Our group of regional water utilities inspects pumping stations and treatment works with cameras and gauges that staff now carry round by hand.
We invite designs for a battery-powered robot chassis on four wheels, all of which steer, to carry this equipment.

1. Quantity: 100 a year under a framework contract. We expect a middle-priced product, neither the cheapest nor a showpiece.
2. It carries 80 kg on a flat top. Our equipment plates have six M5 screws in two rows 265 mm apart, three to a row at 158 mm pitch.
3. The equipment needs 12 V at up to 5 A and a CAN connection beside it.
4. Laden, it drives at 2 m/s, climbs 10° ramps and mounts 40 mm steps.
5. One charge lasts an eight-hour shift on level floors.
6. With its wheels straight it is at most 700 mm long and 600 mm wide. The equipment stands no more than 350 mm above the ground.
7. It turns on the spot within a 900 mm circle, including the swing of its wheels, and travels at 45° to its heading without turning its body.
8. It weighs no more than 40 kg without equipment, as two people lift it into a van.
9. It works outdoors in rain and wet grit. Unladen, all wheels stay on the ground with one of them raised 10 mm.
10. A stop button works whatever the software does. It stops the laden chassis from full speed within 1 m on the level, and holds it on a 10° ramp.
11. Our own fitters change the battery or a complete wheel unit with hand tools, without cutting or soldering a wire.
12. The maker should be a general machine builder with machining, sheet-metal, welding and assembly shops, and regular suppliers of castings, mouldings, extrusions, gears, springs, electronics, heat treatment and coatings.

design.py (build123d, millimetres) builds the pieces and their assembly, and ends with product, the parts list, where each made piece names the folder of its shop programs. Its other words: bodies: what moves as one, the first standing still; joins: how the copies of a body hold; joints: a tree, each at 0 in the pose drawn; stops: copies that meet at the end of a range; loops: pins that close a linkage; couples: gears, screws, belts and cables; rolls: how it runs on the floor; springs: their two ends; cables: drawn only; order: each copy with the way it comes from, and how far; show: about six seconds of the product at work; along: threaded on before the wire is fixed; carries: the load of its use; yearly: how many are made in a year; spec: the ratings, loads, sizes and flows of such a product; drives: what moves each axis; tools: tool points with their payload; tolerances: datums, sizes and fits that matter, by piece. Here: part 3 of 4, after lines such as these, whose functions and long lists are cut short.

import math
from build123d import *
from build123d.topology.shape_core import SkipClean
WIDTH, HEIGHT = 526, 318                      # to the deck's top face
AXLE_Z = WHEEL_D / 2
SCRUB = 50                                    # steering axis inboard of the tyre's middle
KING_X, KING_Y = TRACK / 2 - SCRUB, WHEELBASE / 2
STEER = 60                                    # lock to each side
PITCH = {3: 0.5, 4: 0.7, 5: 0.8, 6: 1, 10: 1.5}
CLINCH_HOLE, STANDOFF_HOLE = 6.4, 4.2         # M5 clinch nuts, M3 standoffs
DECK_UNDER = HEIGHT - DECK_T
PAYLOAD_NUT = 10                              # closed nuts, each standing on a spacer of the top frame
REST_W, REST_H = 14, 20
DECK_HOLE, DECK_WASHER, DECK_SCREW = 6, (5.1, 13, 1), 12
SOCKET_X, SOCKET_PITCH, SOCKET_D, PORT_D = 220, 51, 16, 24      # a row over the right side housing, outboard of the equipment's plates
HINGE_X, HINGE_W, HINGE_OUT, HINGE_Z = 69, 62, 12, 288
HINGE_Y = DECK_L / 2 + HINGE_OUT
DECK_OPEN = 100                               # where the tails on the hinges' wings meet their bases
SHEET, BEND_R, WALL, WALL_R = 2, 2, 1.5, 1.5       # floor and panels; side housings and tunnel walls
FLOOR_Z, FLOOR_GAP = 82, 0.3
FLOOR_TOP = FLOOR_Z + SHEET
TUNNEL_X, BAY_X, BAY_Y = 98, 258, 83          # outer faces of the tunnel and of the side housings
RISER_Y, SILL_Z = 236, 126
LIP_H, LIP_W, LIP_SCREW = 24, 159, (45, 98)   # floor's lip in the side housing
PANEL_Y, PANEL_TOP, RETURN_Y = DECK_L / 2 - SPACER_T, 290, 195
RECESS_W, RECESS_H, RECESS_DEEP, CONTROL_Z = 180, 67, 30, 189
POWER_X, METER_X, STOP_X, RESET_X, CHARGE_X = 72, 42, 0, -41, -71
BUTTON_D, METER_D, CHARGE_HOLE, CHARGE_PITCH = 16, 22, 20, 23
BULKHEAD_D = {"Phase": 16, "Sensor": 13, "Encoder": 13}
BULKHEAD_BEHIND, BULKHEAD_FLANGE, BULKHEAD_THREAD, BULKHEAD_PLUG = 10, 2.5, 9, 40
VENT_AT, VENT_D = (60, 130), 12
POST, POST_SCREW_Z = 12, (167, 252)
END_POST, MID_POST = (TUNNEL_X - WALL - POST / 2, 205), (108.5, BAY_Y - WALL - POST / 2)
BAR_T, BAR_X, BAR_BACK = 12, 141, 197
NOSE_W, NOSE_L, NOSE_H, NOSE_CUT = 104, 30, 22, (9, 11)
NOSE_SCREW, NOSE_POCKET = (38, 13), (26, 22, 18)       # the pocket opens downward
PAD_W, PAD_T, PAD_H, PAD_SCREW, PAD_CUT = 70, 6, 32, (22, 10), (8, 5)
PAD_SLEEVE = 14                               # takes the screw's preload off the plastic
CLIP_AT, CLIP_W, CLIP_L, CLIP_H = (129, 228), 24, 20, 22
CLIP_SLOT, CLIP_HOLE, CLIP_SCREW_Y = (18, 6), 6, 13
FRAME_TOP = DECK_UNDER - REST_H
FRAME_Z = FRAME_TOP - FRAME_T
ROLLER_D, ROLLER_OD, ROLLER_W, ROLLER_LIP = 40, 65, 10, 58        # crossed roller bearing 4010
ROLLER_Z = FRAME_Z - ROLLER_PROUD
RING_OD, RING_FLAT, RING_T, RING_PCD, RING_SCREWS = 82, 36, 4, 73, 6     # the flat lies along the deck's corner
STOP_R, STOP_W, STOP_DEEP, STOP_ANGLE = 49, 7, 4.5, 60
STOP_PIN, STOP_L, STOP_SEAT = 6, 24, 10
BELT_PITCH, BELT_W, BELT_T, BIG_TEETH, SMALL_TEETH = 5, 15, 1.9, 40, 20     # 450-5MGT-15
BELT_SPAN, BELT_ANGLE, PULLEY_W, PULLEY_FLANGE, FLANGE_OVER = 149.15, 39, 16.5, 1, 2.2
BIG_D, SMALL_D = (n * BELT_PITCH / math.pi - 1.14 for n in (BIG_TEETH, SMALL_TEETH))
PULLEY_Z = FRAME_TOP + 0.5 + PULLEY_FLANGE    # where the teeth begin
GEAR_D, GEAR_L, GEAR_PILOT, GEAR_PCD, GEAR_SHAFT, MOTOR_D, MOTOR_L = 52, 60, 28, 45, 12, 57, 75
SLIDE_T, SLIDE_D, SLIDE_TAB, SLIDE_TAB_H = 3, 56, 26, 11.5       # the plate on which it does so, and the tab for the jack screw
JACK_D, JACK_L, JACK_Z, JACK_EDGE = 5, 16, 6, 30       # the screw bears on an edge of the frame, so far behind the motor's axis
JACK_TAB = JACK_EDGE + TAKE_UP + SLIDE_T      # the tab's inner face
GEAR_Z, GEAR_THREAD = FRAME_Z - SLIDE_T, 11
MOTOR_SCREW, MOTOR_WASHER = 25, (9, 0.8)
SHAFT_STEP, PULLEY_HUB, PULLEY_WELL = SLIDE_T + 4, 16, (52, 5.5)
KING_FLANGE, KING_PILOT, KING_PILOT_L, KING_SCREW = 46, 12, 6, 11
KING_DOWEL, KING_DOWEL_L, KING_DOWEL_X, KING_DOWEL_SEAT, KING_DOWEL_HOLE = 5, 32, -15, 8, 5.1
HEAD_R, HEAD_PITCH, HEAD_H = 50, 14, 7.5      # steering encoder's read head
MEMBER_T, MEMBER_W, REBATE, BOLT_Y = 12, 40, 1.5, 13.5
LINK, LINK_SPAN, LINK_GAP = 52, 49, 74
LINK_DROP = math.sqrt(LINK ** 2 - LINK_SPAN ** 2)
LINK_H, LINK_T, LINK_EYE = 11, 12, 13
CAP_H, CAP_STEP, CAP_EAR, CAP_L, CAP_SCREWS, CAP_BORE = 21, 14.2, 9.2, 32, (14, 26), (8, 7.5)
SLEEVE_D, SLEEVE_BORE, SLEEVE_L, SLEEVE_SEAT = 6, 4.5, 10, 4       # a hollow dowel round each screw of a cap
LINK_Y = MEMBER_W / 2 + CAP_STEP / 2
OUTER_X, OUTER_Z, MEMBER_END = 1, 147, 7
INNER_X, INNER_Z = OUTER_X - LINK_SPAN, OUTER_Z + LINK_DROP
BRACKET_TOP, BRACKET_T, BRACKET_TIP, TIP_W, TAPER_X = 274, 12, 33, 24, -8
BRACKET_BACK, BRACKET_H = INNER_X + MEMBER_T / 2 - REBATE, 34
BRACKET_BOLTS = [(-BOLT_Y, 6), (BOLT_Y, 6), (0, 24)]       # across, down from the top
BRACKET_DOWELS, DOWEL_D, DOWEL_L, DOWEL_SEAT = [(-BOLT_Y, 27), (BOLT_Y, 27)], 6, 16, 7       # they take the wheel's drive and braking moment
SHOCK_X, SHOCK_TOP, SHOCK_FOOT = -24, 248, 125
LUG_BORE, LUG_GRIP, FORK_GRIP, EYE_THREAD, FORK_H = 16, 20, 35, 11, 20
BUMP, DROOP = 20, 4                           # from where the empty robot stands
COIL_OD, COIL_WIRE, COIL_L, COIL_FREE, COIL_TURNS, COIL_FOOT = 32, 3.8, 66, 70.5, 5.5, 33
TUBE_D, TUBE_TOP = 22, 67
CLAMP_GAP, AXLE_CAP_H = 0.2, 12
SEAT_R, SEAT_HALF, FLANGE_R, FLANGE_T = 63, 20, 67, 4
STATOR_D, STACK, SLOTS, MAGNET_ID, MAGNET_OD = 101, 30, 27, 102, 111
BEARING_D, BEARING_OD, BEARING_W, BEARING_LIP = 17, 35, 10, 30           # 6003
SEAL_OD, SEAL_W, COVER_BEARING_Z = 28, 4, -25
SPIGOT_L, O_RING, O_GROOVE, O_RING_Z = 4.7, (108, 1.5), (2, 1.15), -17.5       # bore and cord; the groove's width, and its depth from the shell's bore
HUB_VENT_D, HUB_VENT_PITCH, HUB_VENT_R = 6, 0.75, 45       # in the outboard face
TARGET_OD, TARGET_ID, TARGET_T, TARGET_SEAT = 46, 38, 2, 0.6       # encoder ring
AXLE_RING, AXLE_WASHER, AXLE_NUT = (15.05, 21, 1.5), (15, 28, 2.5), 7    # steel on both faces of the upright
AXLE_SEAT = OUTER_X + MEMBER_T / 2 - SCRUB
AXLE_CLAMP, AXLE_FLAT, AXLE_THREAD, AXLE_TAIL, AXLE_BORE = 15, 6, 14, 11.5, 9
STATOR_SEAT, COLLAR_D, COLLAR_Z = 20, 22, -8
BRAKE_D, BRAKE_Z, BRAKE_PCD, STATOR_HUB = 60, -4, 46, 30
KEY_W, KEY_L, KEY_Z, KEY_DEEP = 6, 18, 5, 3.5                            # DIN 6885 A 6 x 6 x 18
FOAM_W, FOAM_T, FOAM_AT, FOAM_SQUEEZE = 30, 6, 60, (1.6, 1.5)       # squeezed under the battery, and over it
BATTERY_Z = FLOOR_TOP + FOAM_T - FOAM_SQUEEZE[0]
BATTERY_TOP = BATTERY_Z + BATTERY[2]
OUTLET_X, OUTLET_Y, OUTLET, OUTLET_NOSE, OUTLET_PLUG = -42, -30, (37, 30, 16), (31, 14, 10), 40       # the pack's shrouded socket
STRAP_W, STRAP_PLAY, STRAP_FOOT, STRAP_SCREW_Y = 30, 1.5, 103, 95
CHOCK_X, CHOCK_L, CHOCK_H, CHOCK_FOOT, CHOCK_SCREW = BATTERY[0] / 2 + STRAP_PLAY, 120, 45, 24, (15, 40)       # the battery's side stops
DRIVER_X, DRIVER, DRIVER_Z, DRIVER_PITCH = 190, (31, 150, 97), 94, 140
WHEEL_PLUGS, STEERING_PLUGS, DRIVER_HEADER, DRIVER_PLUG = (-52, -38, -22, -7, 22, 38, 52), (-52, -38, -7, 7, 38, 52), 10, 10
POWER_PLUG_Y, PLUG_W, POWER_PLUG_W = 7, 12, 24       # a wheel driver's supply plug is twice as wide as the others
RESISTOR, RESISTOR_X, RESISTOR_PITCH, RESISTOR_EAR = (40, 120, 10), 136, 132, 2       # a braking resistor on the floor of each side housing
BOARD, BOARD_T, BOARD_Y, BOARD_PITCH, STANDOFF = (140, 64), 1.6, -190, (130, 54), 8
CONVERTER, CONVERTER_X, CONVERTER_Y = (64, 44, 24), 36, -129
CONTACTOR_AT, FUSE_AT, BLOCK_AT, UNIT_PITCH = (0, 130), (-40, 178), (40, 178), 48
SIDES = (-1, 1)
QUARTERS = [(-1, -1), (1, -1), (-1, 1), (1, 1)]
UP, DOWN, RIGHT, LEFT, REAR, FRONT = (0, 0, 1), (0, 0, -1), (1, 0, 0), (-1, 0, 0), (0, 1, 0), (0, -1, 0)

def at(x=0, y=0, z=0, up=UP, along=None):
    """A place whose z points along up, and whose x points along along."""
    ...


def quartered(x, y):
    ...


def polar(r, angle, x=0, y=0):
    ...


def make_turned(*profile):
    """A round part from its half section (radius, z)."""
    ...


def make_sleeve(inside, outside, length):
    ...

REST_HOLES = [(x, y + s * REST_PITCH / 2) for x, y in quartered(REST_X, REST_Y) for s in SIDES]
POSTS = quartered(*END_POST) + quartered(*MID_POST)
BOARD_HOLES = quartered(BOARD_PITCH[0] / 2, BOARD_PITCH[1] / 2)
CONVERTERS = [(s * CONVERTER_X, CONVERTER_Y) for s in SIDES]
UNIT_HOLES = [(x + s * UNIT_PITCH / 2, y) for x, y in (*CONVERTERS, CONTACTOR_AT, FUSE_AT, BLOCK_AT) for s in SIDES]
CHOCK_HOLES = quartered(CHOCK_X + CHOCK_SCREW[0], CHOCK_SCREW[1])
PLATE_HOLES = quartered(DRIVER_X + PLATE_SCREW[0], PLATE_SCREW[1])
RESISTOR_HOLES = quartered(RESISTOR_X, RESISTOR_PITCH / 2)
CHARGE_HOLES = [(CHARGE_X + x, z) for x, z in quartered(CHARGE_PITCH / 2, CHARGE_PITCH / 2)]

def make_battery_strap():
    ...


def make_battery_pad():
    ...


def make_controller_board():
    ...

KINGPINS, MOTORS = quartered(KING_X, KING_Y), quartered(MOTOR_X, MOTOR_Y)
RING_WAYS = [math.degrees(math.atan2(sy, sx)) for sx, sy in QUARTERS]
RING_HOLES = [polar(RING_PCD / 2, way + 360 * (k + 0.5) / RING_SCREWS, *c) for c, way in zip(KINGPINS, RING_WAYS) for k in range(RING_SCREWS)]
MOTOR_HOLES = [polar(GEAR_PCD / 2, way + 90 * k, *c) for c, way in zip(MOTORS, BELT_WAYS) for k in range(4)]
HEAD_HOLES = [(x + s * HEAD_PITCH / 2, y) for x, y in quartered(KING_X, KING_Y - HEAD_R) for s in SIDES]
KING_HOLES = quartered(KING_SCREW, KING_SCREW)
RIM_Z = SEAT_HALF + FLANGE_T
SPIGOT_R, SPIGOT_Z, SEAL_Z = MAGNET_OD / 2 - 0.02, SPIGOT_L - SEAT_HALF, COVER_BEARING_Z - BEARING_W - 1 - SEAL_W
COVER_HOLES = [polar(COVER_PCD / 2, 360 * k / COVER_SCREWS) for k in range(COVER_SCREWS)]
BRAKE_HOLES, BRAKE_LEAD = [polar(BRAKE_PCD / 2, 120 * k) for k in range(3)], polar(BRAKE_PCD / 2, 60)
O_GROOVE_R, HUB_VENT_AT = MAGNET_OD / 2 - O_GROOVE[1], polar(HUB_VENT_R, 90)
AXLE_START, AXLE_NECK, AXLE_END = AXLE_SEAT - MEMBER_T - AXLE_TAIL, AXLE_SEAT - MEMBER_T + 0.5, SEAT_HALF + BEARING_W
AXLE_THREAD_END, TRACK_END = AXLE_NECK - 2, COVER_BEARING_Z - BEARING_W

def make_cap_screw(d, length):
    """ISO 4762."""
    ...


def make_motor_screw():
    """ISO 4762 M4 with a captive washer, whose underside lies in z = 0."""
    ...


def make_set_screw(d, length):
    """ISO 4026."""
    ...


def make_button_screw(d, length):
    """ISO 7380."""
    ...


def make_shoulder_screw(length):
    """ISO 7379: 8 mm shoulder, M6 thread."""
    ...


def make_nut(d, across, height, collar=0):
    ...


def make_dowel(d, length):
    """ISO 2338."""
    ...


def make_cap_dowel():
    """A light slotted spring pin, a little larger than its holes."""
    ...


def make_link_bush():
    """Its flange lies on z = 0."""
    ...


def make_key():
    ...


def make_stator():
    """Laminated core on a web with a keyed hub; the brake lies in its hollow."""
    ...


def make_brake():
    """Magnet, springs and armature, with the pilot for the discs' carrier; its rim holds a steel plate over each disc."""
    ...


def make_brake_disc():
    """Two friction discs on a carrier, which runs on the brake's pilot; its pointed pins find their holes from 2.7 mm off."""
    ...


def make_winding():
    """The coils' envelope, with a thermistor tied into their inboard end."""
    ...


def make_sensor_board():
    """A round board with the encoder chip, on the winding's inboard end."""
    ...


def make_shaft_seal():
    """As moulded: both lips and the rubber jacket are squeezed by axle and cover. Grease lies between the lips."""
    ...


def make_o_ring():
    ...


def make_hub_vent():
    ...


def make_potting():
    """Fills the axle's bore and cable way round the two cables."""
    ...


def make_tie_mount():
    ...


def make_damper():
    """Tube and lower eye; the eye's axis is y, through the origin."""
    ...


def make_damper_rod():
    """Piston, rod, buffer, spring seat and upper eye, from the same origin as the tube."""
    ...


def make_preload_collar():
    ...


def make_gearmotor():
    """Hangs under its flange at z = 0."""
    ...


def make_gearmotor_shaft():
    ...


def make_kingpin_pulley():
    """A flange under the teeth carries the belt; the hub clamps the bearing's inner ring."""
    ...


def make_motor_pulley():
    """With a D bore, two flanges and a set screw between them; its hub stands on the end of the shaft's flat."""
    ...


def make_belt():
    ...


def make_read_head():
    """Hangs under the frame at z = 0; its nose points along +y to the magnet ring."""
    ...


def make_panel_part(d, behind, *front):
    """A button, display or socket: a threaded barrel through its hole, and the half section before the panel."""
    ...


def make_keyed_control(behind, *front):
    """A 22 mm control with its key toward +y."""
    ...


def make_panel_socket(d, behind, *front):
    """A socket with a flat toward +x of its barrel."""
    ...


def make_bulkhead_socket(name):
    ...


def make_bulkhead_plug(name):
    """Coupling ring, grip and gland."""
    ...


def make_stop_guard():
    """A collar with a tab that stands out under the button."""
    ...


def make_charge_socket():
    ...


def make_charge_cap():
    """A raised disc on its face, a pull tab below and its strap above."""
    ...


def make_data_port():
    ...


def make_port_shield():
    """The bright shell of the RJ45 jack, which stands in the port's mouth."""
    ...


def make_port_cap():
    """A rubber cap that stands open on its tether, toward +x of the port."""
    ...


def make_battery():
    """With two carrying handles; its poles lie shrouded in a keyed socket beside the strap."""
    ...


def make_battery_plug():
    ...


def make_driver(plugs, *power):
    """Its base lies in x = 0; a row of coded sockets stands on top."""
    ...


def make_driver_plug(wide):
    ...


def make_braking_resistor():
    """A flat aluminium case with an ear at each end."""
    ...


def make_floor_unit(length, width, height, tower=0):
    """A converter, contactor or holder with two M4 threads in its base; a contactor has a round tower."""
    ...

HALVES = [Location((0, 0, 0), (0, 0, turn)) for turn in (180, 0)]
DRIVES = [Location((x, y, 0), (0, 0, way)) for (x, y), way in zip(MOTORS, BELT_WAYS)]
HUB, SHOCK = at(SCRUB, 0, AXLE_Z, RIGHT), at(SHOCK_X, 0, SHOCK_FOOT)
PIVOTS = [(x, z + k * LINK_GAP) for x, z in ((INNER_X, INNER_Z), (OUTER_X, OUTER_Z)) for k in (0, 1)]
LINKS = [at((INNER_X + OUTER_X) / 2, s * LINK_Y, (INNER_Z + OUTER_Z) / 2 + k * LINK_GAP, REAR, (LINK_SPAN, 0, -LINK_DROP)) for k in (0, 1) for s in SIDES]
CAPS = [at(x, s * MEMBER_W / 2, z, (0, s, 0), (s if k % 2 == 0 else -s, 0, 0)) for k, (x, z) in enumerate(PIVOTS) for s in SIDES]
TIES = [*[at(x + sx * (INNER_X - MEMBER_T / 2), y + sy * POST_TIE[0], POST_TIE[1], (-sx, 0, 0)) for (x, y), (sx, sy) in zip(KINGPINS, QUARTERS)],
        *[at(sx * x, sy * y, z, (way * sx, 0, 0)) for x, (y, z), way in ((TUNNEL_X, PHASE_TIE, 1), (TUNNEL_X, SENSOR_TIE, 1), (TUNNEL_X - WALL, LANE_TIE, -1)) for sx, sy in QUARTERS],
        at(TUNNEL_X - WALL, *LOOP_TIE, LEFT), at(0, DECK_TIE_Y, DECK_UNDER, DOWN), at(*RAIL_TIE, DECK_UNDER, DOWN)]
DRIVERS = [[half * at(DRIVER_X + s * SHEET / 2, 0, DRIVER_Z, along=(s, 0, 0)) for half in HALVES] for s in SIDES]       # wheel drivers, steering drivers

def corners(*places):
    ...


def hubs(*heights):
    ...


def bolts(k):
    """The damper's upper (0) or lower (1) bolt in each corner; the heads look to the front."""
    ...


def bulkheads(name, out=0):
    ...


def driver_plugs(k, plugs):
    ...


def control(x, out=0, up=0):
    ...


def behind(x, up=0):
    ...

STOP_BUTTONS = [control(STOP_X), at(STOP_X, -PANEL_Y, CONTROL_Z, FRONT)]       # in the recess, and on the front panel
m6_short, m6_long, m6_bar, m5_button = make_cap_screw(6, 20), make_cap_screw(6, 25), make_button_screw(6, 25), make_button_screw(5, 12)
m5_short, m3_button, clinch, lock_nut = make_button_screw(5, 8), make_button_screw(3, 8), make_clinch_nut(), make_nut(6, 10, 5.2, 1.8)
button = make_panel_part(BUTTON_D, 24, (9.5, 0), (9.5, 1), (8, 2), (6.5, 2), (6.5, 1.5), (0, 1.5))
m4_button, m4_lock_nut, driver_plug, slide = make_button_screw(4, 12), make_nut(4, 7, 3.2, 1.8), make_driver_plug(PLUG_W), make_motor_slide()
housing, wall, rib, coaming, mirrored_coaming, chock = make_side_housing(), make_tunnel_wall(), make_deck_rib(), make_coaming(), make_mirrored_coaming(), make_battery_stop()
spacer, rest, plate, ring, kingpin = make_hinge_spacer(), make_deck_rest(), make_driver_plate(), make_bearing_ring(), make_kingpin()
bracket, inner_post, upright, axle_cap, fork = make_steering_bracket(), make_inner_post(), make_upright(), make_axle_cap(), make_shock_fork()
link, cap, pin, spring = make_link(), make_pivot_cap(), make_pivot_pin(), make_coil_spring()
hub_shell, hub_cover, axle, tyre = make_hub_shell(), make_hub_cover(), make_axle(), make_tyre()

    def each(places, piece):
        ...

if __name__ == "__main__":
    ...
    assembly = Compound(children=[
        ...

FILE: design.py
        *[at(0, s * STRAP_SCREW_Y, FLOOR_Z, DOWN) * clinch for s in SIDES],  # Strap nut
        *[at(x, y, FLOOR_TOP + SHEET) * clinch for x, y in PLATE_HOLES],  # Plate nut
        *[at(x, y, FLOOR_TOP + SHEET) * clinch for x, y in CHOCK_HOLES],  # Battery stop nut
        *[at(x, y, FLOOR_Z - BAR_T, DOWN) * m6_bar for x, y in POSTS[:4]],  # Floor bar screw, thread lock
        *each([at(x, y, FLOOR_Z, DOWN) for x, y in POSTS[4:]], make_cap_screw(6, 12)),  # Floor screw, thread lock
        *[at(x, y, FRAME_TOP) * m6_long for x, y in POSTS],  # Frame screw, thread lock
        *each([at(x, y, FLOOR_Z + NOSE_SCREW[1], FRONT if y > 0 else REAR) for x, y in quartered(NOSE_SCREW[0], RISER_Y - SHEET)], make_cap_screw(6, 12)),  # Nose screw
        *each([at(x, y, FLOOR_Z + PAD_SCREW[1], REAR if y > 0 else FRONT) for x, y in quartered(PAD_SCREW[0], RISER_Y + NOSE_L + PAD_T)], make_cap_screw(10, 20)),  # Pad screw
        *each([at(x, y, FLOOR_Z + PAD_SCREW[1], REAR if y > 0 else FRONT) for x, y in quartered(PAD_SCREW[0], RISER_Y + NOSE_L)], make_sleeve(10.5, PAD_SLEEVE, PAD_T)),  # Pad sleeve
        *[at(x, y, FLOOR_Z + SHEET) * m4_button for x, y in quartered(CLIP_AT[0], CLIP_AT[1] - CLIP_SCREW_Y)],  # Cable bracket screw
        *[at(x, y, z, RIGHT if x > 0 else LEFT) * m5_button for x, y in quartered(TUNNEL_X + SHEET, END_POST[1]) for z in POST_SCREW_Z],  # Panel screw
        *[at(x, y, z, REAR if y > 0 else FRONT) * m5_button for x, y in quartered(MID_POST[0], BAY_Y) for z in POST_SCREW_Z],  # Housing screw
        *[at(x, y, LIP_SCREW[1], RIGHT if x > 0 else LEFT) * m5_short for x, y in quartered(BAY_X, LIP_SCREW[0])],  # Lip screw
        at(*VENT_AT, FLOOR_Z, DOWN) * make_panel_part(VENT_D, 10, (8.5, 0), (8.5, 5), (7, 7), (0, 7)),  # Vent-1
        at(*VENT_AT, FLOOR_TOP) * make_nut(VENT_D, 17, 5),  # Vent nut-1
        # controls and connectors
        control(POWER_X) * button,  # Power button-1
        control(POWER_X, 1.5) * make_turned((0, 0), (6.5, 0), (6.5, 1), (0, 1)),  # Power button lens-1
        control(RESET_X) * button,  # Reset button-1
        control(METER_X) * make_keyed_control(30, (14.5, 0), (14.5, 5), (14, 5), (14, 12), (13.4, 13), (12, 13), (11.5, 12), (0, 12)),  # Voltage display-1
        *each(STOP_BUTTONS, make_keyed_control(38, (11, 16), (7, 16), (7, 20), (11, 20), (11, 27), (9, 29), (0, 29))),  # Emergency stop button
        *each(STOP_BUTTONS, make_stop_guard()),  # Stop guard
        control(CHARGE_X) * make_charge_socket(),  # Charging socket-1
        control(CHARGE_X) * make_charge_cap(),  # Charging cap-1
        *each([control(x, 2.5, z) for x, z in CHARGE_HOLES], make_button_screw(3, 10)),  # Inlet screw
        *each([behind(x, z) for x, z in CHARGE_HOLES], make_nut(3, 5.5, 2.4, 1.6)),  # Inlet nut
        *each([behind(POWER_X), behind(RESET_X)], make_nut(BUTTON_D, 19, 3)),  # Button nut
        *each([behind(METER_X), behind(STOP_X), at(STOP_X, SHEET - PANEL_Y, CONTROL_Z, REAR)], make_nut(METER_D, 26, 4)),  # Display nut
        *each([at(SOCKET_X, y, HEIGHT + 1) for y in (0, SOCKET_PITCH)], make_panel_socket(SOCKET_D, 13, (10, 0), (10, 2), (6.8, 2.5), (6.8, 4.5), (7.4, 5), (7.4, 8), (7, 8.5), (5.5, 8.5), (5.5, 3), (0, 3))),  # Payload socket
        *each([at(SOCKET_X, y, HEIGHT - 0.1) for y in (0, SOCKET_PITCH)], make_sleeve(SOCKET_D, 20, 1.2)),  # Socket gasket
        *each([at(SOCKET_X, y, DECK_UNDER, DOWN) for y in (0, SOCKET_PITCH)], make_nut(SOCKET_D, 19, 3)),  # Socket nut
        at(SOCKET_X, -SOCKET_PITCH, HEIGHT) * make_data_port(),  # Data port-1
        at(SOCKET_X, -SOCKET_PITCH, HEIGHT + 4) * make_port_shield(),  # Data port shield-1
        at(SOCKET_X, -SOCKET_PITCH, HEIGHT, along=FRONT) * make_port_cap(),  # Port cap-1
        at(SOCKET_X, -SOCKET_PITCH, DECK_UNDER, DOWN) * make_nut(PORT_D, 29, 4),  # Port nut-1
        *each(bulkheads("Phase"), make_bulkhead_socket("Phase")),  # Phase socket
        *each(bulkheads("Sensor"), make_bulkhead_socket("Sensor")),  # Sensor socket
        *each(bulkheads("Encoder"), make_bulkhead_socket("Encoder")),  # Encoder socket
        *each([place * at(z=-WALL, up=DOWN) for place in bulkheads("Phase")], make_nut(BULKHEAD_D["Phase"], 20, 4)),  # Phase socket nut
        *each([place * at(z=-WALL, up=DOWN) for place in bulkheads("Sensor") + bulkheads("Encoder")], make_nut(BULKHEAD_D["Sensor"], 17, 4)),  # Bulkhead nut
        *each(bulkheads("Phase", BULKHEAD_FLANGE), make_bulkhead_plug("Phase")),  # Phase plug
        *each(bulkheads("Sensor", BULKHEAD_FLANGE), make_bulkhead_plug("Sensor")),  # Sensor plug
        *each(bulkheads("Encoder", BULKHEAD_FLANGE), make_bulkhead_plug("Encoder")),  # Encoder plug

        # electrics
        *each([at(x, y, FLOOR_TOP) for x, y in quartered(FOAM_AT, FOAM_AT)] + [at(0, s * FOAM_AT, BATTERY_TOP) for s in SIDES], make_battery_pad()),  # Battery pad
        at(z=BATTERY_Z) * make_battery(),  # Battery-1
        at(OUTLET_X, OUTLET_Y, BATTERY_TOP) * make_battery_plug(),  # Battery plug-1
        *[half * at(CHOCK_X, 0, FLOOR_TOP) * chock for half in HALVES],  # Battery stop
        *[at(x, y, FLOOR_Z, DOWN) * m5_short for x, y in CHOCK_HOLES],  # Battery stop screw
        at(z=FLOOR_TOP) * make_battery_strap(),  # Battery strap-1
        *[at(0, s * STRAP_SCREW_Y, FLOOR_TOP + SHEET) * m5_short for s in SIDES],  # Strap screw
        *[half * at(DRIVER_X, 0, FLOOR_TOP) * plate for half in HALVES],  # Driver plate
        *[at(x, y, FLOOR_Z, DOWN) * m5_short for x, y in PLATE_HOLES],  # Plate screw
        *each(DRIVERS[0], make_driver(WHEEL_PLUGS, POWER_PLUG_Y)),  # Wheel driver
        *each(driver_plugs(0, WHEEL_PLUGS), driver_plug),  # Wheel driver plug
        *each(driver_plugs(0, [POWER_PLUG_Y]), make_driver_plug(POWER_PLUG_W)),  # Wheel driver power plug
        *each(DRIVERS[1], make_driver(STEERING_PLUGS)),  # Steering driver
        *each(driver_plugs(1, STEERING_PLUGS), driver_plug),  # Steering driver plug
        *each([half * at(DRIVER_X + 4, s * DRIVER_PITCH / 2, DRIVER_Z + DRIVER[2] / 2, RIGHT) for half in HALVES for s in SIDES], make_cap_screw(4, 16)),  # Driver screw
        *each([half * at(DRIVER_X - 4, s * DRIVER_PITCH / 2, DRIVER_Z + DRIVER[2] / 2, LEFT) for half in HALVES for s in SIDES], m4_lock_nut),  # Driver nut
        *each([half * at(RESISTOR_X, 0, FLOOR_TOP) for half in HALVES], make_braking_resistor()),  # Braking resistor
        *[at(x, y, FLOOR_Z, DOWN) * m4_button for x, y in RESISTOR_HOLES],  # Resistor screw
        *[at(x, y, FLOOR_TOP + RESISTOR_EAR) * m4_lock_nut for x, y in RESISTOR_HOLES],  # Resistor nut
        at(0, BOARD_Y, FLOOR_Z + STANDOFF) * make_controller_board(),  # Controller board-1
        *each([at(x, BOARD_Y + y, FLOOR_Z) for x, y in BOARD_HOLES], make_sleeve(3, STANDOFF_HOLE, STANDOFF)),  # Standoff
        *[at(x, BOARD_Y + y, FLOOR_Z + STANDOFF + BOARD_T) * m3_button for x, y in BOARD_HOLES],  # Board screw
        at(*CONVERTERS[0], FLOOR_TOP) * make_floor_unit(*CONVERTER),  # Logic converter-1
        at(*CONVERTERS[1], FLOOR_TOP) * make_floor_unit(*CONVERTER),  # Payload converter-1
        at(*CONTACTOR_AT, FLOOR_TOP) * make_floor_unit(60, 40, 10, 52),  # Contactor-1
        at(*FUSE_AT, FLOOR_TOP) * make_floor_unit(64, 24, 25),  # Fuse box-1
        at(*BLOCK_AT, FLOOR_TOP) * make_floor_unit(70, 34, 25),  # Distribution block-1
        *each([at(x, y, FLOOR_Z, DOWN) for x, y in UNIT_HOLES], make_button_screw(4, 8)),  # Unit screw
        *each(TIES, make_tie_mount()),  # Tie mount
        # steering
        *each(corners(at(z=ROLLER_Z)), make_turned((26.2, 0), (ROLLER_OD / 2, 0), (ROLLER_OD / 2, ROLLER_W), (26.2, ROLLER_W), (26.2, 7), (27.7, 5), (26.2, 3))),  # Steering bearing outer ring
        *each(corners(at(z=ROLLER_Z)), make_turned((ROLLER_D / 2, 0), (26.15, 0), (26.15, 3), (27.65, 5), (26.15, 7), (26.15, ROLLER_W), (ROLLER_D / 2, ROLLER_W))),  # Steering bearing inner ring
        *[Location((x, y, ROLLER_Z - RING_T), (0, 0, way)) * ring for (x, y), way in zip(KINGPINS, RING_WAYS)],  # Bearing ring
        *[at(x, y, ROLLER_Z - RING_T, DOWN) * m4_button for x, y in RING_HOLES],  # Bearing ring screw, thread lock
        *each([at(x, y, FRAME_Z, along=RIGHT if y > 0 else LEFT) for x, y in quartered(KING_X, KING_Y - HEAD_R)], make_read_head()),  # Steering encoder
        *each([at(x, y, FRAME_Z - HEAD_H, DOWN) for x, y in HEAD_HOLES], make_button_screw(3, 12)),  # Encoder screw
        *each([drive * at(z=FRAME_Z) for drive in DRIVES], slide),  # Motor slide
        *each([drive * at(-JACK_EDGE - JACK_L, 0, FRAME_Z + JACK_Z, LEFT) for drive in DRIVES], make_set_screw(JACK_D, JACK_L)),  # Belt jack screw
        *each([drive * at(-JACK_TAB - SLIDE_T, 0, FRAME_Z + JACK_Z, LEFT) for drive in DRIVES], make_nut(JACK_D, 8, 2.5)),  # Jack lock nut
        *each([drive * at(z=GEAR_Z) for drive in DRIVES], make_gearmotor()),  # Steering motor
        *each([drive * at(z=GEAR_Z) for drive in DRIVES], make_gearmotor_shaft()),  # Steering motor shaft
        *each([at(x, y, FRAME_TOP) for x, y in MOTOR_HOLES], make_motor_screw()),  # Motor screw, thread lock
        *each([drive * at(z=PULLEY_Z) for drive in DRIVES], make_motor_pulley()),  # Motor pulley
        *each([drive * at(GEAR_SHAFT / 2 + 5, 0, PULLEY_Z + PULLEY_W / 2, RIGHT) for drive in DRIVES], make_set_screw(4, 6)),  # Pulley set screw, thread lock
        *each([drive * at(z=PULLEY_Z + (PULLEY_W - BELT_W) / 2) for drive in DRIVES], make_belt()),  # Steering belt
        *each(corners(at(z=PULLEY_Z)), make_kingpin_pulley()),  # Kingpin pulley
        *each(corners(*[at(x, y, PULLEY_Z + PULLEY_W - PULLEY_WELL[1]) for x, y in KING_HOLES]), make_cap_screw(5, 45)),  # Kingpin screw, thread lock
        *each(corners(at(z=BRACKET_TOP)), kingpin),  # Kingpin
        *each(corners(at(KING_DOWEL_X, 0, BRACKET_TOP - KING_DOWEL_SEAT)), make_dowel(KING_DOWEL, KING_DOWEL_L)),  # Kingpin dowel
        *each(corners(at(z=FRAME_Z - HEAD_H)), make_sleeve(KING_FLANGE + 0.06, KING_FLANGE + 8, 3)),  # Steering magnet ring
        *each(corners(at(-STOP_R, 0, BRACKET_TOP - STOP_SEAT)), make_dowel(STOP_PIN, STOP_L)),  # Stop pin
        # suspension
        *each(corners(at(z=BRACKET_TOP)), bracket),  # Steering bracket
        *each(corners(at(INNER_X, 0, INNER_Z)), inner_post),  # Inner post
        *each(corners(*[at(INNER_X - MEMBER_T / 2, y, BRACKET_TOP - down, LEFT) for y, down in BRACKET_BOLTS]), m6_short),  # Bracket screw, thread lock
        *each(corners(*[at(BRACKET_BACK + DOWEL_SEAT, y, BRACKET_TOP - down, LEFT) for y, down in BRACKET_DOWELS]), make_dowel(DOWEL_D, DOWEL_L)),  # Bracket dowel
        *each(corners(*[at(x, 0, z, REAR) for x, z in PIVOTS]), pin),  # Pivot pin
        *each(corners(*LINKS), link),  # Link
        *each(corners(*[place * at(sx * LINK / 2, 0, sz * LINK_T / 2, (0, 0, sz)) for place in LINKS for sx, sz in QUARTERS]), make_link_bush()),  # Link bush
        *each(corners(*CAPS), cap),  # Pivot cap
        *each(corners(*[place * Pos(0, -y, CAP_H - CAP_BORE[1]) for place in CAPS for y in CAP_SCREWS]), make_cap_screw(4, 25)),  # Pivot cap screw, thread lock
        *each(corners(*[place * Pos(0, -y, -SLEEVE_SEAT) for place in CAPS for y in CAP_SCREWS]), make_cap_dowel()),  # Pivot cap dowel
        *each(corners(at(OUTER_X, 0, OUTER_Z)), upright),  # Upright
        *each(corners(SHOCK), fork),  # Shock fork
        *each(corners(*[at(OUTER_X + MEMBER_T / 2, s * BOLT_Y, SHOCK_FOOT, RIGHT) for s in SIDES]), m6_short),  # Fork screw, thread lock
        *each(corners(SHOCK), make_damper()),  # Damper
        *each(corners(SHOCK), make_damper_rod()),  # Damper rod
        *each(corners(SHOCK * Pos(0, 0, COIL_FOOT)), make_preload_collar()),  # Preload collar
        *each(corners(SHOCK * Pos(0, 0, COIL_FOOT)), spring),  # Coil spring
        *each(bolts(0), make_shoulder_screw(LUG_GRIP)),  # Upper damper bolt
        *each(bolts(1), make_shoulder_screw(FORK_GRIP)),  # Lower damper bolt
        *[place * at(z=-LUG_GRIP, up=DOWN) * lock_nut for place in bolts(0)],  # Upper damper nut
        *[place * at(z=-FORK_GRIP, up=DOWN) * lock_nut for place in bolts(1)],  # Lower damper nut
        *each(corners(at(OUTER_X, 0, AXLE_Z - AXLE_FLAT)), axle_cap),  # Axle cap
        *each(corners(*[at(OUTER_X, s * BOLT_Y, AXLE_Z - AXLE_FLAT - AXLE_CAP_H, DOWN) for s in SIDES]), make_button_screw(5, 20)),  # Axle cap screw, thread lock
        # hub motors
        *each(hubs(0), axle),  # Axle
        *each(hubs(AXLE_SEAT), make_sleeve(*AXLE_RING)),  # Axle thrust washer
        *each(hubs(AXLE_SEAT - MEMBER_T - AXLE_WASHER[2]), make_sleeve(*AXLE_WASHER)),  # Axle washer
        *each(hubs(AXLE_SEAT - MEMBER_T - AXLE_WASHER[2] - AXLE_NUT), make_nut(AXLE_THREAD, 21, AXLE_NUT)),  # Axle nut, thread lock
        *each(corners(HUB * Pos(0, KEY_DEEP - STATOR_SEAT / 2, KEY_Z)), make_key()),  # Stator key
        *each(hubs(0), make_potting()),  # Axle potting
        *each(hubs(0), make_stator()),  # Stator
        *each(hubs(0), make_winding()),  # Winding
        *each(hubs(0), make_brake()),  # Wheel brake
        *each(hubs(0), make_brake_disc()),  # Wheel brake disc
        *each(corners(*[HUB * at(x, y, COLLAR_Z, DOWN) for x, y in BRAKE_HOLES]), m4_button),  # Brake screw, thread lock
        *each(hubs(-STACK / 2 - 3.5), make_sensor_board()),  # Wheel encoder board
        *each(hubs(-STACK / 2), make_sleeve(MAGNET_ID, MAGNET_OD - 0.06, STACK)),  # Rotor magnet ring
        *each(hubs(COVER_BEARING_Z), make_sleeve(TARGET_ID, TARGET_OD - 0.06, TARGET_T)),  # Wheel encoder ring
        *each(hubs(SEAT_HALF, COVER_BEARING_Z - BEARING_W), make_sleeve(BEARING_D, 22.8, BEARING_W)),  # Wheel bearing inner ring
        *each(hubs(SEAT_HALF, COVER_BEARING_Z - BEARING_W), make_sleeve(22.9, BEARING_OD, BEARING_W)),  # Wheel bearing outer ring
        *each(hubs(SEAL_Z), make_shaft_seal()),  # Shaft seal
        *each(hubs(O_RING_Z), make_o_ring()),  # Hub cover O-ring
        *each(corners(HUB * Pos(*HUB_VENT_AT, RIM_Z)), make_hub_vent()),  # Hub vent
        *each(hubs(0), hub_shell),  # Hub shell
        *each(hubs(0), hub_cover),  # Hub cover
        *each(corners(*[HUB * at(x, y, -RIM_Z, DOWN) for x, y in COVER_HOLES]), m4_button),  # Hub cover screw, thread lock
        *each(hubs(0), tyre),  # Tyre
    ])


# ================================================================ product
WHERE = ["front left", "front right", "rear left", "rear right"]
GREY, BRIGHT, DARK, BLACK, STEEL = "#5c5d5e paint", "aluminium", "black anodised", "#161616 plastic", "stainless steel"
PLATE, BLOCK = "aluminium 5052-H32", "aluminium 6061-T6"


def every(name, count):
    return [f"{name}-{k + 1}" for k in range(count)]


def own(name, k, count=1):
    """The copies of a piece that belong to corner or side k, which has count of them."""
    return [f"{name}-{k * count + i + 1}" for i in range(count)]


def one(name, k):
    return f"{name}-{k + 1}"


def spot(k, x, y, z):
    """A point of corner k, given from its steering axis: x outboard, y toward the robot's nearer end."""
    return [KINGPINS[k][0] + QUARTERS[k][0] * x, KINGPINS[k][1] + QUARTERS[k][1] * y, z]


def made(name, material, finish, **more):
    return {name: {"folder": name.lower().replace(" ", "_"), "material": material, "finish": finish, **more}}


def standard(size, *names, finish=STEEL):
    return {name: {"bought": size, "finish": finish} for name in names}


def bought(name, what, finish, material, grams, *threads, **more):
    return {name: {"bought": what, "finish": finish, "material": material, "grams": grams, **({"threads": list(threads)} if threads else {}), **more}}


def thread(male, d, pitch, start, end, x=0, y=0):
    return {"male": male, "d": d, "pitch": pitch, "from": [x, y, start], "to": [x, y, end]}


def put(copies, way=None, travel=40, **more):
    return {"put": [copies] if isinstance(copies, str) else copies, **({"from": list(way), "travel": travel} if way else {}), **more}


def group(name, *steps):
    return {"group": name, "steps": list(steps)}


HUB_MOTOR = "frameless outer-rotor BLDC hub motor kit 101 x 30, 36 V 200 W 10 N m, class H, with thermistor, Hall sensors and 4096-count magnetic encoder"
BRAKE = "spring-applied two-disc brake 60 x 24, 12 N m, 12 V 2 W held off, lifted by 2 A for 0.2 s"
GEARMOTOR = "brushless servo motor 57 mm with encoder and planetary gearbox 40:1, 36 V 100 W, 10.8 N m at 75 rpm, 1 kN radial load"
ROLLER = "crossed roller bearing CRBH 4010 UU, 40 x 65 x 10"
DAMPER = "coil-over damper 127 mm, 24 mm stroke, 8 mm eyes, with buffer and preload collar"
HINGE = "adjustable friction torque hinge 62 mm, 6 N m, with stop at 100 degrees"
ANGLE_KIT = "absolute magnetic ring encoder 46 x 54, 14 bit, SSI, 5 V 0.3 W, with read head"
POWER_SWITCH = "latching push button switch 16 mm, 48 V 5 A, green LED"
STOP_SWITCH = "emergency stop button 22 mm, 2 NC, 48 V 5 A, with guard collar"
INLET = "charging socket, 2 poles, 48 V 10 A, flanged, with cap"
PORT = "panel socket RJ45 IP67, M24, with tethered cap"
WHEEL_DRIVER = ("dual-channel servo driver 24 to 48 V, 2 x 15 A (30 A peak), CAN, 12 V enable input that feeds its two brake outputs, 8 A braking chopper, "
                "thermistor inputs, 5 V for sensors, with coded plugs and a 45 A supply plug")
STEERING_DRIVER = ("dual-channel servo driver 24 to 48 V, 2 x 5 A (10 A peak), CAN, 12 V enable input, dynamic brake on each channel (normally closed relay), "
                   "two SSI inputs with 5 V supply, with coded plugs")
POLES = {"Phase": "3 poles, 20 A", "Sensor": "10 poles, 1.5 A", "Encoder": "6 poles, 3 A"}
UNIT_THREADS = [thread(False, 4, 0.7, 0, 8, s * UNIT_PITCH / 2) for s in SIDES]

PIECES = {
    **made("Floor", PLATE, GREY), **made("Side housing", PLATE, GREY), **made("Tunnel wall", PLATE, GREY),
    **made("Front panel", PLATE, GREY), **made("Rear panel", PLATE, GREY),
    **made("Control recess", PLATE, GREY), **made("Deck", PLATE, GREY), **made("Deck rib", BLOCK, BRIGHT), **made("Hinge spacer", PLATE, GREY), **made("Top frame", BLOCK, DARK),
    **made("Post", BLOCK, BRIGHT), **made("Floor bar", BLOCK, BRIGHT), **made("Nose mount", BLOCK, BRIGHT), **made("Nose pad", "acetal (POM)", BLACK),
    **made("Cable bracket", "stainless steel 304", STEEL), **made("Deck rest", BLOCK, DARK), **made("Driver plate", PLATE, BRIGHT),
    **made("Battery strap", PLATE, BRIGHT), **made("Battery stop", PLATE, BRIGHT), **made("Battery pad", "foam", "black rubber"),
    **made("Controller board", "FR4", "green plastic"), **made("Bearing ring", "structural steel S355", "black paint"), **made("Kingpin", BLOCK, DARK),
    **made("Steering bracket", BLOCK, BRIGHT), **made("Inner post", BLOCK, BRIGHT), **made("Upright", BLOCK, BRIGHT), **made("Axle cap", "stainless steel 304", STEEL),
    **made("Shock fork", BLOCK, BRIGHT), **made("Link", BLOCK, BRIGHT), **made("Pivot cap", BLOCK, BRIGHT), **made("Pivot pin", "stainless steel 420", STEEL),
    **made("Coil spring", "spring steel", "black paint"), **made("Hub shell", BLOCK, "#141414 paint"), **made("Hub cover", BLOCK, "#141414 paint"),
    **made("Motor slide", PLATE, BRIGHT), **made("Axle", "alloy steel 42CrMo4", "nickel", threads=[thread(True, AXLE_THREAD, 1.5, AXLE_START, AXLE_THREAD_END)]),
    **made("Tyre", "rubber NR", "black rubber"), **made("Coaming", PLATE, GREY), **made("Mirrored coaming", PLATE, GREY),
    **standard("CLINCH M5", "Skirt nut", "Panel nut", "Lip nut", "Strap nut", "Plate nut", "Battery stop nut"), **standard("STANDOFF M3x8", "Standoff"),
    **standard("ISO10642 M5x16", "Hinge base screw"), **standard("ISO10642 M5x10", "Hinge wing screw"),
    **standard("ISO4762 M4x16", "Driver screw"), **standard("ISO4762 M4x25", "Pivot cap screw, thread lock"),
    **standard("ISO4762 M5x45", "Kingpin screw, thread lock"), **standard("ISO4026 M5x16", "Belt jack screw"), **standard("ISO4035 M5", "Jack lock nut"),
    **standard("ISO4762 M6x12", "Floor screw, thread lock", "Nose screw"), **standard("ISO4762 M6x20", "Bracket screw, thread lock", "Fork screw, thread lock"),
    **standard("ISO4762 M6x25", "Frame screw, thread lock"), **standard("ISO7380 M6x25", "Floor bar screw, thread lock"), **standard("ISO4762 M10x20", "Pad screw", finish="blackened steel"),
    **standard("ISO7380 M3x10", "Inlet screw"), **standard("ISO10511 M3", "Inlet nut"),
    **standard("ISO7380 M3x8", "Board screw", "Coaming screw"), **standard("ISO7380 M3x12", "Encoder screw"),
    **standard("ISO7380 M4x8", "Unit screw"), **standard("ISO7380 M4x12", "Hub cover screw, thread lock", "Cable bracket screw", "Bearing ring screw, thread lock", "Brake screw, thread lock", "Resistor screw"),
    **standard("ISO7380 M5x8", "Lip screw", "Strap screw", "Plate screw", "Battery stop screw"), **standard("ISO7380 M5x12", "Panel screw", "Housing screw", "Deck screw"),
    **standard("ISO7380 M5x20", "Axle cap screw, thread lock", "Deck rest screw, thread lock"), **standard("ISO4026 M4x6", "Pulley set screw, thread lock"),
    **standard("ISO10511 M4", "Driver nut", "Resistor nut"), **standard("ISO7040 M6", "Upper damper nut", "Lower damper nut"), **standard("ISO4035 M14x1.5", "Axle nut, thread lock"),
    **standard("BEARING 6003", "Wheel bearing inner ring", "Wheel bearing outer ring"),
    **standard("ISO2338 5x32", "Kingpin dowel"), **standard("ISO7089 M14", "Axle washer"),
    "Hub cover O-ring": {"bought": f"ORING {O_RING[0]}x{O_RING[1]}", "finish": "black rubber", "material": "rubber NBR"},
    **bought("Hub vent", "membrane vent plug M6 x 0.75, IP67, with seal", BLACK, "PA6", 0.5, thread(True, HUB_VENT_D, HUB_VENT_PITCH, 0, -FLANGE_T)),
    **bought("Motor screw, thread lock", "socket cap screw M4 x 25 with captive washer, ISO 10644", STEEL, "stainless steel", 3.8, thread(True, 4, 0.7, 0, MOTOR_WASHER[1] - MOTOR_SCREW)),
    **bought("Pivot cap dowel", "slotted spring pin ISO 13337 6 x 10", STEEL, "stainless steel", 0.9),
    **bought("Axle thrust washer", "hardened support washer DIN 988 S 15 x 21 x 1.5", "zinc steel", "steel", 2),
    **bought("Deck washer", "captive sealing washer 5 x 13 x 1, steel in EPDM", "black paint", "stainless steel", 0.7),
    **bought("Payload nut", "blind self-clinching nut M5, 10 long", STEEL, "stainless steel", 3.5, thread(False, 5, 0.8, -1.4, PAYLOAD_NUT - 1.5)),
    **bought("Upper damper bolt", "shoulder screw ISO 7379 8 x 20, M6", "blackened steel", "steel", 15, thread(True, 6, 1, -LUG_GRIP, -LUG_GRIP - EYE_THREAD)),
    **bought("Lower damper bolt", "shoulder screw ISO 7379 8 x 35, M6", "blackened steel", "steel", 21, thread(True, 6, 1, -FORK_GRIP, -FORK_GRIP - EYE_THREAD)),
    **bought("Stop pin", "hardened dowel pin ISO 8734 6 m6 x 24", "steel", "steel", 5), **bought("Bracket dowel", "hardened dowel pin ISO 8734 6 m6 x 16", "steel", "steel", 3.5),
    **bought("Pad sleeve", "spacer sleeve 10.5 x 14 x 6", STEEL, "stainless steel", 3),
    **bought("Link bush", "flanged plain bush 6 x 8 x 6, flange 12 x 1, bronze-backed PTFE", "bronze", "bronze", 1.4),
    **bought("Damper", DAMPER, "bronze", "steel", 90, thread(True, TUBE_D, 1, 13, 45)), **bought("Damper rod", DAMPER, "blackened steel", "steel", 60),
    **bought("Preload collar", DAMPER, BRIGHT, "aluminium", 8, thread(False, TUBE_D, 1, -6, 0)),
    **bought("Stator", HUB_MOTOR, "steel", "electrical steel", 760), **bought("Winding", HUB_MOTOR, "copper", "copper", 320),
    **bought("Wheel encoder board", HUB_MOTOR, "green plastic", "FR4", 15), **bought("Rotor magnet ring", HUB_MOTOR, "steel", "steel", 330),
    **bought("Wheel brake", BRAKE, "zinc steel", "steel", 290, *[thread(False, 4, 0.7, BRAKE_Z, BRAKE_Z + 10, x, y) for x, y in BRAKE_HOLES]),
    **bought("Wheel brake disc", BRAKE, "steel", "steel", 45),
    **bought("Wheel encoder ring", "multipole magnet ring 38 x 46 x 2", BLACK, "ferrite", 4),
    **bought("Stator key", "parallel key DIN 6885 A 6 x 6 x 18", "steel", "steel", 5), **bought("Shaft seal", "radial shaft seal 17 x 28 x 4 with dust lip", "black rubber", "rubber NBR", 3),
    **bought("Axle potting", "silicone potting compound", "black rubber", "silicone", 3), **bought("Tie mount", "self-adhesive cable tie mount 12.5 x 12.5", BLACK, "PA6", 0.3),
    **bought("Steering bearing outer ring", ROLLER, "steel", "steel", 83), **bought("Steering bearing inner ring", ROLLER, "steel", "steel", 67),
    **bought("Steering encoder", ANGLE_KIT, BLACK, "PA6", 8), **bought("Steering magnet ring", ANGLE_KIT, BLACK, "ferrite", 10),
    **bought("Steering motor", GEARMOTOR, "black paint", "steel", 1000, *[thread(False, 4, 0.7, 0, -GEAR_THREAD, *polar(GEAR_PCD / 2, 90 * k)) for k in range(4)]),
    **bought("Steering motor shaft", GEARMOTOR, "steel", "steel", 50),
    # Both pulleys come bored and drilled to order.
    **bought("Motor pulley", "timing pulley 5MGT, 20 teeth, for a 15 belt, two flanges, D bore 12", BRIGHT, "aluminium", 30,
             {"male": False, "d": 4, "pitch": 0.7, "from": [SMALL_D / 2 - 2, 0, PULLEY_W / 2], "to": [GEAR_SHAFT / 2 - 1, 0, PULLEY_W / 2]}),
    **bought("Kingpin pulley", "timing pulley 5MGT, 40 teeth, for a 15 belt, one flange, bore 12, four bolt holes", BRIGHT, "aluminium", 110),
    **bought("Steering belt", "toothed belt GT3 450-5MGT-15", "black rubber", "rubber CR", 27),
    **bought("Hinge base", HINGE, "black paint", "zinc", 70), **bought("Hinge wing", HINGE, "black paint", "zinc", 35),
    **bought("Hinge pin", HINGE, STEEL, "stainless steel", 15, thread(True, 6, 1, -HINGE_W, -HINGE_W - 3)),
    **bought("Hinge nut", HINGE, STEEL, "stainless steel", 1, thread(False, 6, 1, 0, 2.5)),
    **bought("Deck spacer, thread lock", "hexagon spacer 10 x 20 with M6 stud", BRIGHT, "aluminium", 5, thread(True, 6, 1, 0, -10)),
    **bought("Payload spacer, thread lock", "hexagon spacer 10 x 10 with M6 stud", BRIGHT, "aluminium", 3, thread(True, 6, 1, 0, -10)),
    **bought("Deck seal", "self-adhesive closed-cell EPDM foam strip 5 x 4", "black rubber", "foam", 8),
    **bought("Vent", "membrane vent plug M12 x 1.5, IP67", BLACK, "PA6", 3, thread(True, VENT_D, 1.5, 0, -10)),
    **bought("Vent nut", "panel nut M12 x 1.5", BLACK, "PA6", 1, thread(False, VENT_D, 1.5, 0, 5)),
    **{key: piece for name, d in BULKHEAD_D.items() for key, piece in {
        **bought(f"{name} socket", f"keyed panel socket IP68, M{d}, {POLES[name]}, with gasket", BLACK, "PA6", 8 if name == "Phase" else 5,
                 thread(True, d, 1, 0, -BULKHEAD_BEHIND), thread(True, d, 1, BULKHEAD_FLANGE, BULKHEAD_FLANGE + BULKHEAD_THREAD)),
        **bought(f"{name} plug", f"keyed cable plug IP68, M{d}, {POLES[name]}, with gland", BLACK, "PA6", 15 if name == "Phase" else 10, thread(False, d, 1, 0, BULKHEAD_THREAD))}.items()},
    **bought("Phase socket nut", "panel nut M16 x 1", BLACK, "PA6", 1, thread(False, BULKHEAD_D["Phase"], 1, 0, 4)),
    **bought("Bulkhead nut", "panel nut M13 x 1", BLACK, "PA6", 0.6, thread(False, BULKHEAD_D["Sensor"], 1, 0, 4)),
    **bought("Power button", POWER_SWITCH, STEEL, "stainless steel", 15, thread(True, BUTTON_D, 1, 0, -14)), **bought("Power button lens", POWER_SWITCH, "#2fd060 plastic", "PC", 1),
    **bought("Reset button", "push button switch 16 mm, 1 NO, 48 V 2 A", STEEL, "stainless steel", 15, thread(True, BUTTON_D, 1, 0, -14)),
    **bought("Voltage display", "LED voltmeter 22 mm, 6 to 60 V 0.5 W", "#a01414 plastic", "PC", 22, thread(True, METER_D, 1, 0, -14)),
    **bought("Emergency stop button", STOP_SWITCH, "#cf3a30 plastic", "PA6", 40, thread(True, METER_D, 1, 0, -14)), **bought("Stop guard", STOP_SWITCH, "#c07a1c plastic", "PA6", 8),
    **bought("Charging socket", INLET, "chrome", "zinc", 35), **bought("Charging cap", INLET, "black rubber", "rubber EPDM", 6),
    **bought("Button nut", "panel nut M16 x 1", STEEL, "brass", 3, thread(False, BUTTON_D, 1, 0, 3)),
    **bought("Display nut", "panel nut M22 x 1", BLACK, "PA6", 2, thread(False, METER_D, 1, 0, 4)),
    **bought("Payload socket", "panel socket IP67, M16, 4 poles, 5 A", BLACK, "PA6", 8, thread(True, SOCKET_D, 1, 0, -12)),
    **bought("Socket gasket", "flat gasket 16 x 20 x 1.2", "#1c4fb0 plastic", "silicone", 1),
    **bought("Socket nut", "panel nut M16 x 1", BLACK, "PA6", 1, thread(False, SOCKET_D, 1, 0, 3)),
    **bought("Data port", PORT, BLACK, "PA6", 20, thread(True, PORT_D, 1.5, 0, -14)), **bought("Port cap", PORT, "black rubber", "rubber EPDM", 4),
    **bought("Data port shield", PORT, "chrome", "brass", 2), **bought("Port nut", "panel nut M24 x 1.5", BLACK, "PA6", 2, thread(False, PORT_D, 1.5, 0, 4)),
    **bought("Battery", "LiFePO4 battery pack 36 V 20 Ah 720 Wh with BMS protection, thermistor and CAN, 50 A, 100 A peak, with handles and shrouded socket", "#1f3f7a plastic", "ABS", 6500),
    **bought("Battery plug", "keyed touch-proof power plug, 2 poles, 48 V 120 A, with 3 signal pins, latching", "#b02020 plastic", "PC", 45),
    **bought("Wheel driver", WHEEL_DRIVER, "black paint", "aluminium", 356), **bought("Wheel driver plug", WHEEL_DRIVER, "green plastic", "PA6", 3),
    **bought("Wheel driver power plug", WHEEL_DRIVER, "#d8b020 plastic", "PA6", 8),
    **bought("Braking resistor", "flat aluminium-housed braking resistor 8 ohm, 100 W on its plate, 260 W for 20 s, with thermal switch", BRIGHT, "aluminium", 100),
    **bought("Steering driver", STEERING_DRIVER, "black paint", "aluminium", 312), **bought("Steering driver plug", STEERING_DRIVER, "green plastic", "PA6", 3),
    **bought("Logic converter", "DC-DC converter 36 V to 12 V 3 A 36 W, fused input", BRIGHT, "aluminium", 100, *UNIT_THREADS),
    **bought("Payload converter", "DC-DC converter 36 V to 12 V 5 A 60 W, current-limited, with 5 A output fuse", BRIGHT, "aluminium", 120, *UNIT_THREADS),
    **bought("Contactor", "DC contactor 48 V 100 A, coil 12 V 3 W", BLACK, "PA6", 190, *UNIT_THREADS),

    **bought("Fuse box", "fuse box 58 V with cover: MIDI fuse 70 A, blade fuses 2 A, 5 A and 7.5 A", BLACK, "PA6", 60, *UNIT_THREADS),
    **bought("Distribution block", "fused distribution block 58 V 100 A with minus bar and cover: blade fuses 2 x 30 A, 2 x 10 A and 2 A", "#b02020 plastic", "PA6", 120, *UNIT_THREADS),
}

CLINCHED = [("Payload nut", 6, "Deck-1"), ("Skirt nut", 4, "Deck-1"), ("Panel nut", 4, "Rear panel-1"), ("Lip nut", 4, "Floor-1"), ("Strap nut", 2, "Floor-1"), ("Standoff", 4, "Floor-1")]
TIE_MOUNTS = every("Tie mount", len(TIES))
TIE_FACES = [*every("Inner post", 4), *every("Tunnel wall", 4) * 3, "Tunnel wall-4", "Deck-1", "Deck-1"]
BODIES = {"frame": ["Floor-1"],
          "deck": ["Deck-1", "Deck seal-1", *TIE_MOUNTS[-2:], "Data port-1", "Data port shield-1", "Port cap-1", "Port nut-1", *every("Deck rib", 2), *every("Payload nut", 6), *every("Skirt nut", 4),
                   *every("Hinge wing", 2), *every("Hinge wing screw", 4), *every("Payload socket", 2), *every("Socket gasket", 2), *every("Socket nut", 2)]}
# The seams of floor, walls, panels, top frame and coamings, the reliefs of their bends and the screws through them get a bead of polyurethane sealant as they are screwed up; it is left out
JOINS = [["Control recess-1", "Rear panel-1", "weld"], *[[one("Tunnel wall", k), one("Side housing", k % 2), "weld"] for k in range(4)],       # TIG, from inside
         *[[piece, "Deck-1", "glue"] for piece in ("Deck seal-1", *every("Deck rib", 2))],
         ["Port cap-1", "Data port-1", "press"], ["Battery plug-1", "Battery-1", "snap"],
         ["Data port shield-1", "Data port-1", "glue"],       # the jack comes potted in its housing
         *[[one("Hinge pin", k), one("Hinge base", k), "press"] for k in (0, 1)],       # the hinge's own bolt, which sets its friction
         *[[pad, "Floor-1" if k < 4 else "Battery-1", "glue"] for k, pad in enumerate(every("Battery pad", 6))],
         *[[mount, face, "glue"] for mount, face in zip(TIE_MOUNTS, TIE_FACES)],
         *[[nut, sheet, "press"] for name, count, sheet in CLINCHED for nut in every(name, count)]]       # clinched: the sheet flows into a groove in the shank
UNSCREWED = {f"deck screw {k + 1}": 360 * DECK_SCREW / PITCH[5] for k in range(len(REST_HOLES))}
JOINTS = [{"name": "deck", "type": "hinge", "on": "frame", "moves": "deck", "at": [0, HINGE_Y, HINGE_Z], "axis": LEFT, "range": [0, DECK_OPEN], "after": UNSCREWED,
           "holds_by": ["Hinge wing-1", "Hinge base-1"]}]
for k, ((name, turn), (x, y)) in enumerate(zip(UNSCREWED.items(), REST_HOLES)):
    BODIES[name] = [one("Deck screw", k), one("Deck washer", k)]
    JOINTS.append({"name": name, "type": "screw", "on": "frame", "moves": name, "at": [x, y, FRAME_TOP + REST_H], "axis": UP, "pitch": PITCH[5], "range": [0, turn], "comes_out": True})
STOPS = [{"joint": "deck", "at": 0, "between": ["Deck-1", "Deck rest-1"]}, {"joint": "deck", "at": DECK_OPEN, "between": ["Hinge wing-1", "Hinge base-1"]}]
LOOPS, COUPLES, SPRINGS, MOTOR_DRIVES = [], [], [], []
LINK_RANGE = [int(10 * math.degrees(math.asin(LINK_DROP / LINK) - math.asin((LINK_DROP - rise) / LINK))) / 10 for rise in (-DROOP, BUMP)]

for k, where in enumerate(WHERE):
    sx, sy = QUARTERS[k]
    links, pins, caps, cap_screws = own("Link", k, 4), own("Pivot pin", k, 4), own("Pivot cap", k, 8), own("Pivot cap screw, thread lock", k, 16)
    cap_dowels = own("Pivot cap dowel", k, 16)
    inner_rings, outer_rings, lift = own("Wheel bearing inner ring", k, 2), own("Wheel bearing outer ring", k, 2), [0, -sx, 0]
    knuckle, carrier, wheel, rod, tube, pinion = (f"{where} {part}" for part in ("knuckle", "upright", "wheel", "damper rod", "damper", "pinion"))
    BODIES[knuckle] = [*[one(name, k) for name in ("Steering bracket", "Inner post", "Kingpin", "Kingpin dowel", "Kingpin pulley", "Steering bearing inner ring", "Steering magnet ring", "Stop pin",
                                                   "Upper damper bolt", "Upper damper nut", "Tie mount")],
                       *own("Kingpin screw, thread lock", k, 4), *own("Bracket screw, thread lock", k, 3), *own("Bracket dowel", k, 2), *pins[:2], *caps[:4], *cap_screws[:8], *cap_dowels[:8]]
    BODIES[carrier] = [*[one(name, k) for name in ("Upright", "Shock fork", "Axle cap", "Axle", "Axle nut, thread lock", "Axle potting", "Stator key", "Stator", "Winding", "Wheel encoder board",
                                                   "Axle thrust washer", "Axle washer", "Wheel brake", "Lower damper bolt", "Lower damper nut")],
                       *own("Brake screw, thread lock", k, 3), *own("Fork screw, thread lock", k, 2), *own("Axle cap screw, thread lock", k, 2), *inner_rings, *pins[2:], *caps[4:], *cap_screws[8:], *cap_dowels[8:]]
    BODIES[wheel] = [*[one(name, k) for name in ("Hub shell", "Hub cover", "Tyre", "Rotor magnet ring", "Wheel encoder ring", "Wheel brake disc", "Shaft seal", "Hub cover O-ring", "Hub vent")],
                     *outer_rings, *own("Hub cover screw, thread lock", k, 6)]
    BODIES[rod], BODIES[tube] = [one("Damper rod", k)], [one(name, k) for name in ("Damper", "Preload collar", "Coil spring")]
    BODIES[pinion] = [one(name, k) for name in ("Steering motor shaft", "Motor pulley", "Pulley set screw, thread lock")]
    JOINTS += [{"name": f"{where} steering", "type": "hinge", "on": "frame", "moves": knuckle, "at": spot(k, 0, 0, ROLLER_Z + ROLLER_W / 2), "axis": UP, "range": [-STEER, STEER]},
               {"name": pinion, "type": "hinge", "on": "frame", "moves": pinion, "at": [*MOTORS[k], FRAME_Z], "axis": UP}]
    for i, link_copy in enumerate(links):
        body, y = f"{where} link {i + 1}", sx * sy * SIDES[i % 2] * LINK_Y
        inner, outer = (spot(k, x, y, z) for x, z in PIVOTS[i // 2::2])
        bushes = own("Link bush", 4 * k + i, 4)
        BODIES[body] = [link_copy, *bushes]
        JOINS += [[bush, link_copy, "press"] for bush in bushes]
        if i == 0:
            JOINTS += [{"name": f"{where} suspension", "type": "hinge", "on": knuckle, "moves": body, "at": inner, "axis": lift, "range": LINK_RANGE, "holds_by": "load"},
                       {"name": carrier, "type": "hinge", "on": body, "moves": carrier, "at": outer, "axis": lift, "range": [-angle for angle in reversed(LINK_RANGE)]}]
        else:
            JOINTS.append({"name": body, "type": "hinge", "on": knuckle, "moves": body, "at": inner, "axis": lift})
            LOOPS.append({"between": [body, carrier], "at": outer, "axis": lift})
    JOINTS += [{"name": rod, "type": "hinge", "on": knuckle, "moves": rod, "at": spot(k, SHOCK_X, 0, SHOCK_TOP), "axis": lift},
               {"name": tube, "type": "slide", "on": rod, "moves": tube, "at": spot(k, SHOCK_X, 0, SHOCK_FOOT + TUBE_TOP), "axis": UP, "range": [-DROOP, BUMP]},
               {"name": wheel, "type": "hinge", "on": carrier, "moves": wheel, "at": spot(k, SCRUB, 0, AXLE_Z), "axis": RIGHT}]
    LOOPS.append({"between": [tube, carrier], "at": spot(k, SHOCK_X, 0, SHOCK_FOOT), "axis": lift})
    COUPLES.append({"follows": pinion, "drive": f"{where} steering", "between": [one("Motor pulley", k), one("Kingpin pulley", k)], "belt": one("Steering belt", k)})
    SPRINGS.append({"copy": one("Coil spring", k), "from": [tube, spot(k, SHOCK_X, 0, SHOCK_FOOT + COIL_FOOT)], "to": [rod, spot(k, SHOCK_X, 0, SHOCK_FOOT + COIL_FOOT + COIL_L)]})
    MOTOR_DRIVES += [{"joint": f"{where} steering", "by": [one("Steering motor", k), one("Steering motor shaft", k)], "rated": 20, "peak": 30, "speed": 180, "brake": False},
                     {"joint": wheel, "by": [one("Stator", k), one("Rotor magnet ring", k)], "rated": 10, "peak": 22, "speed": 1146, "brake": True}]
    JOINS += [[one("Stop pin", k), one("Inner post", k), "press"], [one("Kingpin dowel", k), one("Steering bracket", k), "press"],
              *[[dowel, one(name, k), "press"] for dowel in own("Bracket dowel", k, 2) for name in ("Steering bracket", "Inner post")],
              *[[dowel, host, "press"] for i, dowel in enumerate(cap_dowels) for host in (one("Inner post" if i < 8 else "Upright", k), caps[i // 2])],
              [one("Steering magnet ring", k), one("Kingpin", k), "glue"],
              [one("Stator", k), one("Axle", k), "press"], [one("Axle potting", k), one("Axle", k), "glue"],
              [one("Rotor magnet ring", k), one("Hub shell", k), "glue"], [one("Tyre", k), one("Hub shell", k), "press"],
              [one("Wheel encoder ring", k), one("Hub cover", k), "glue"], [one("Shaft seal", k), one("Hub cover", k), "press"],
              [outer_rings[0], one("Hub shell", k), "press"], [outer_rings[1], one("Hub cover", k), "press"],
              *[[one(f"{name} nut", k), one(sheet, k % 2), "press"] for name, sheet in (("Plate", "Driver plate"), ("Battery stop", "Battery stop"))]]       # clinched
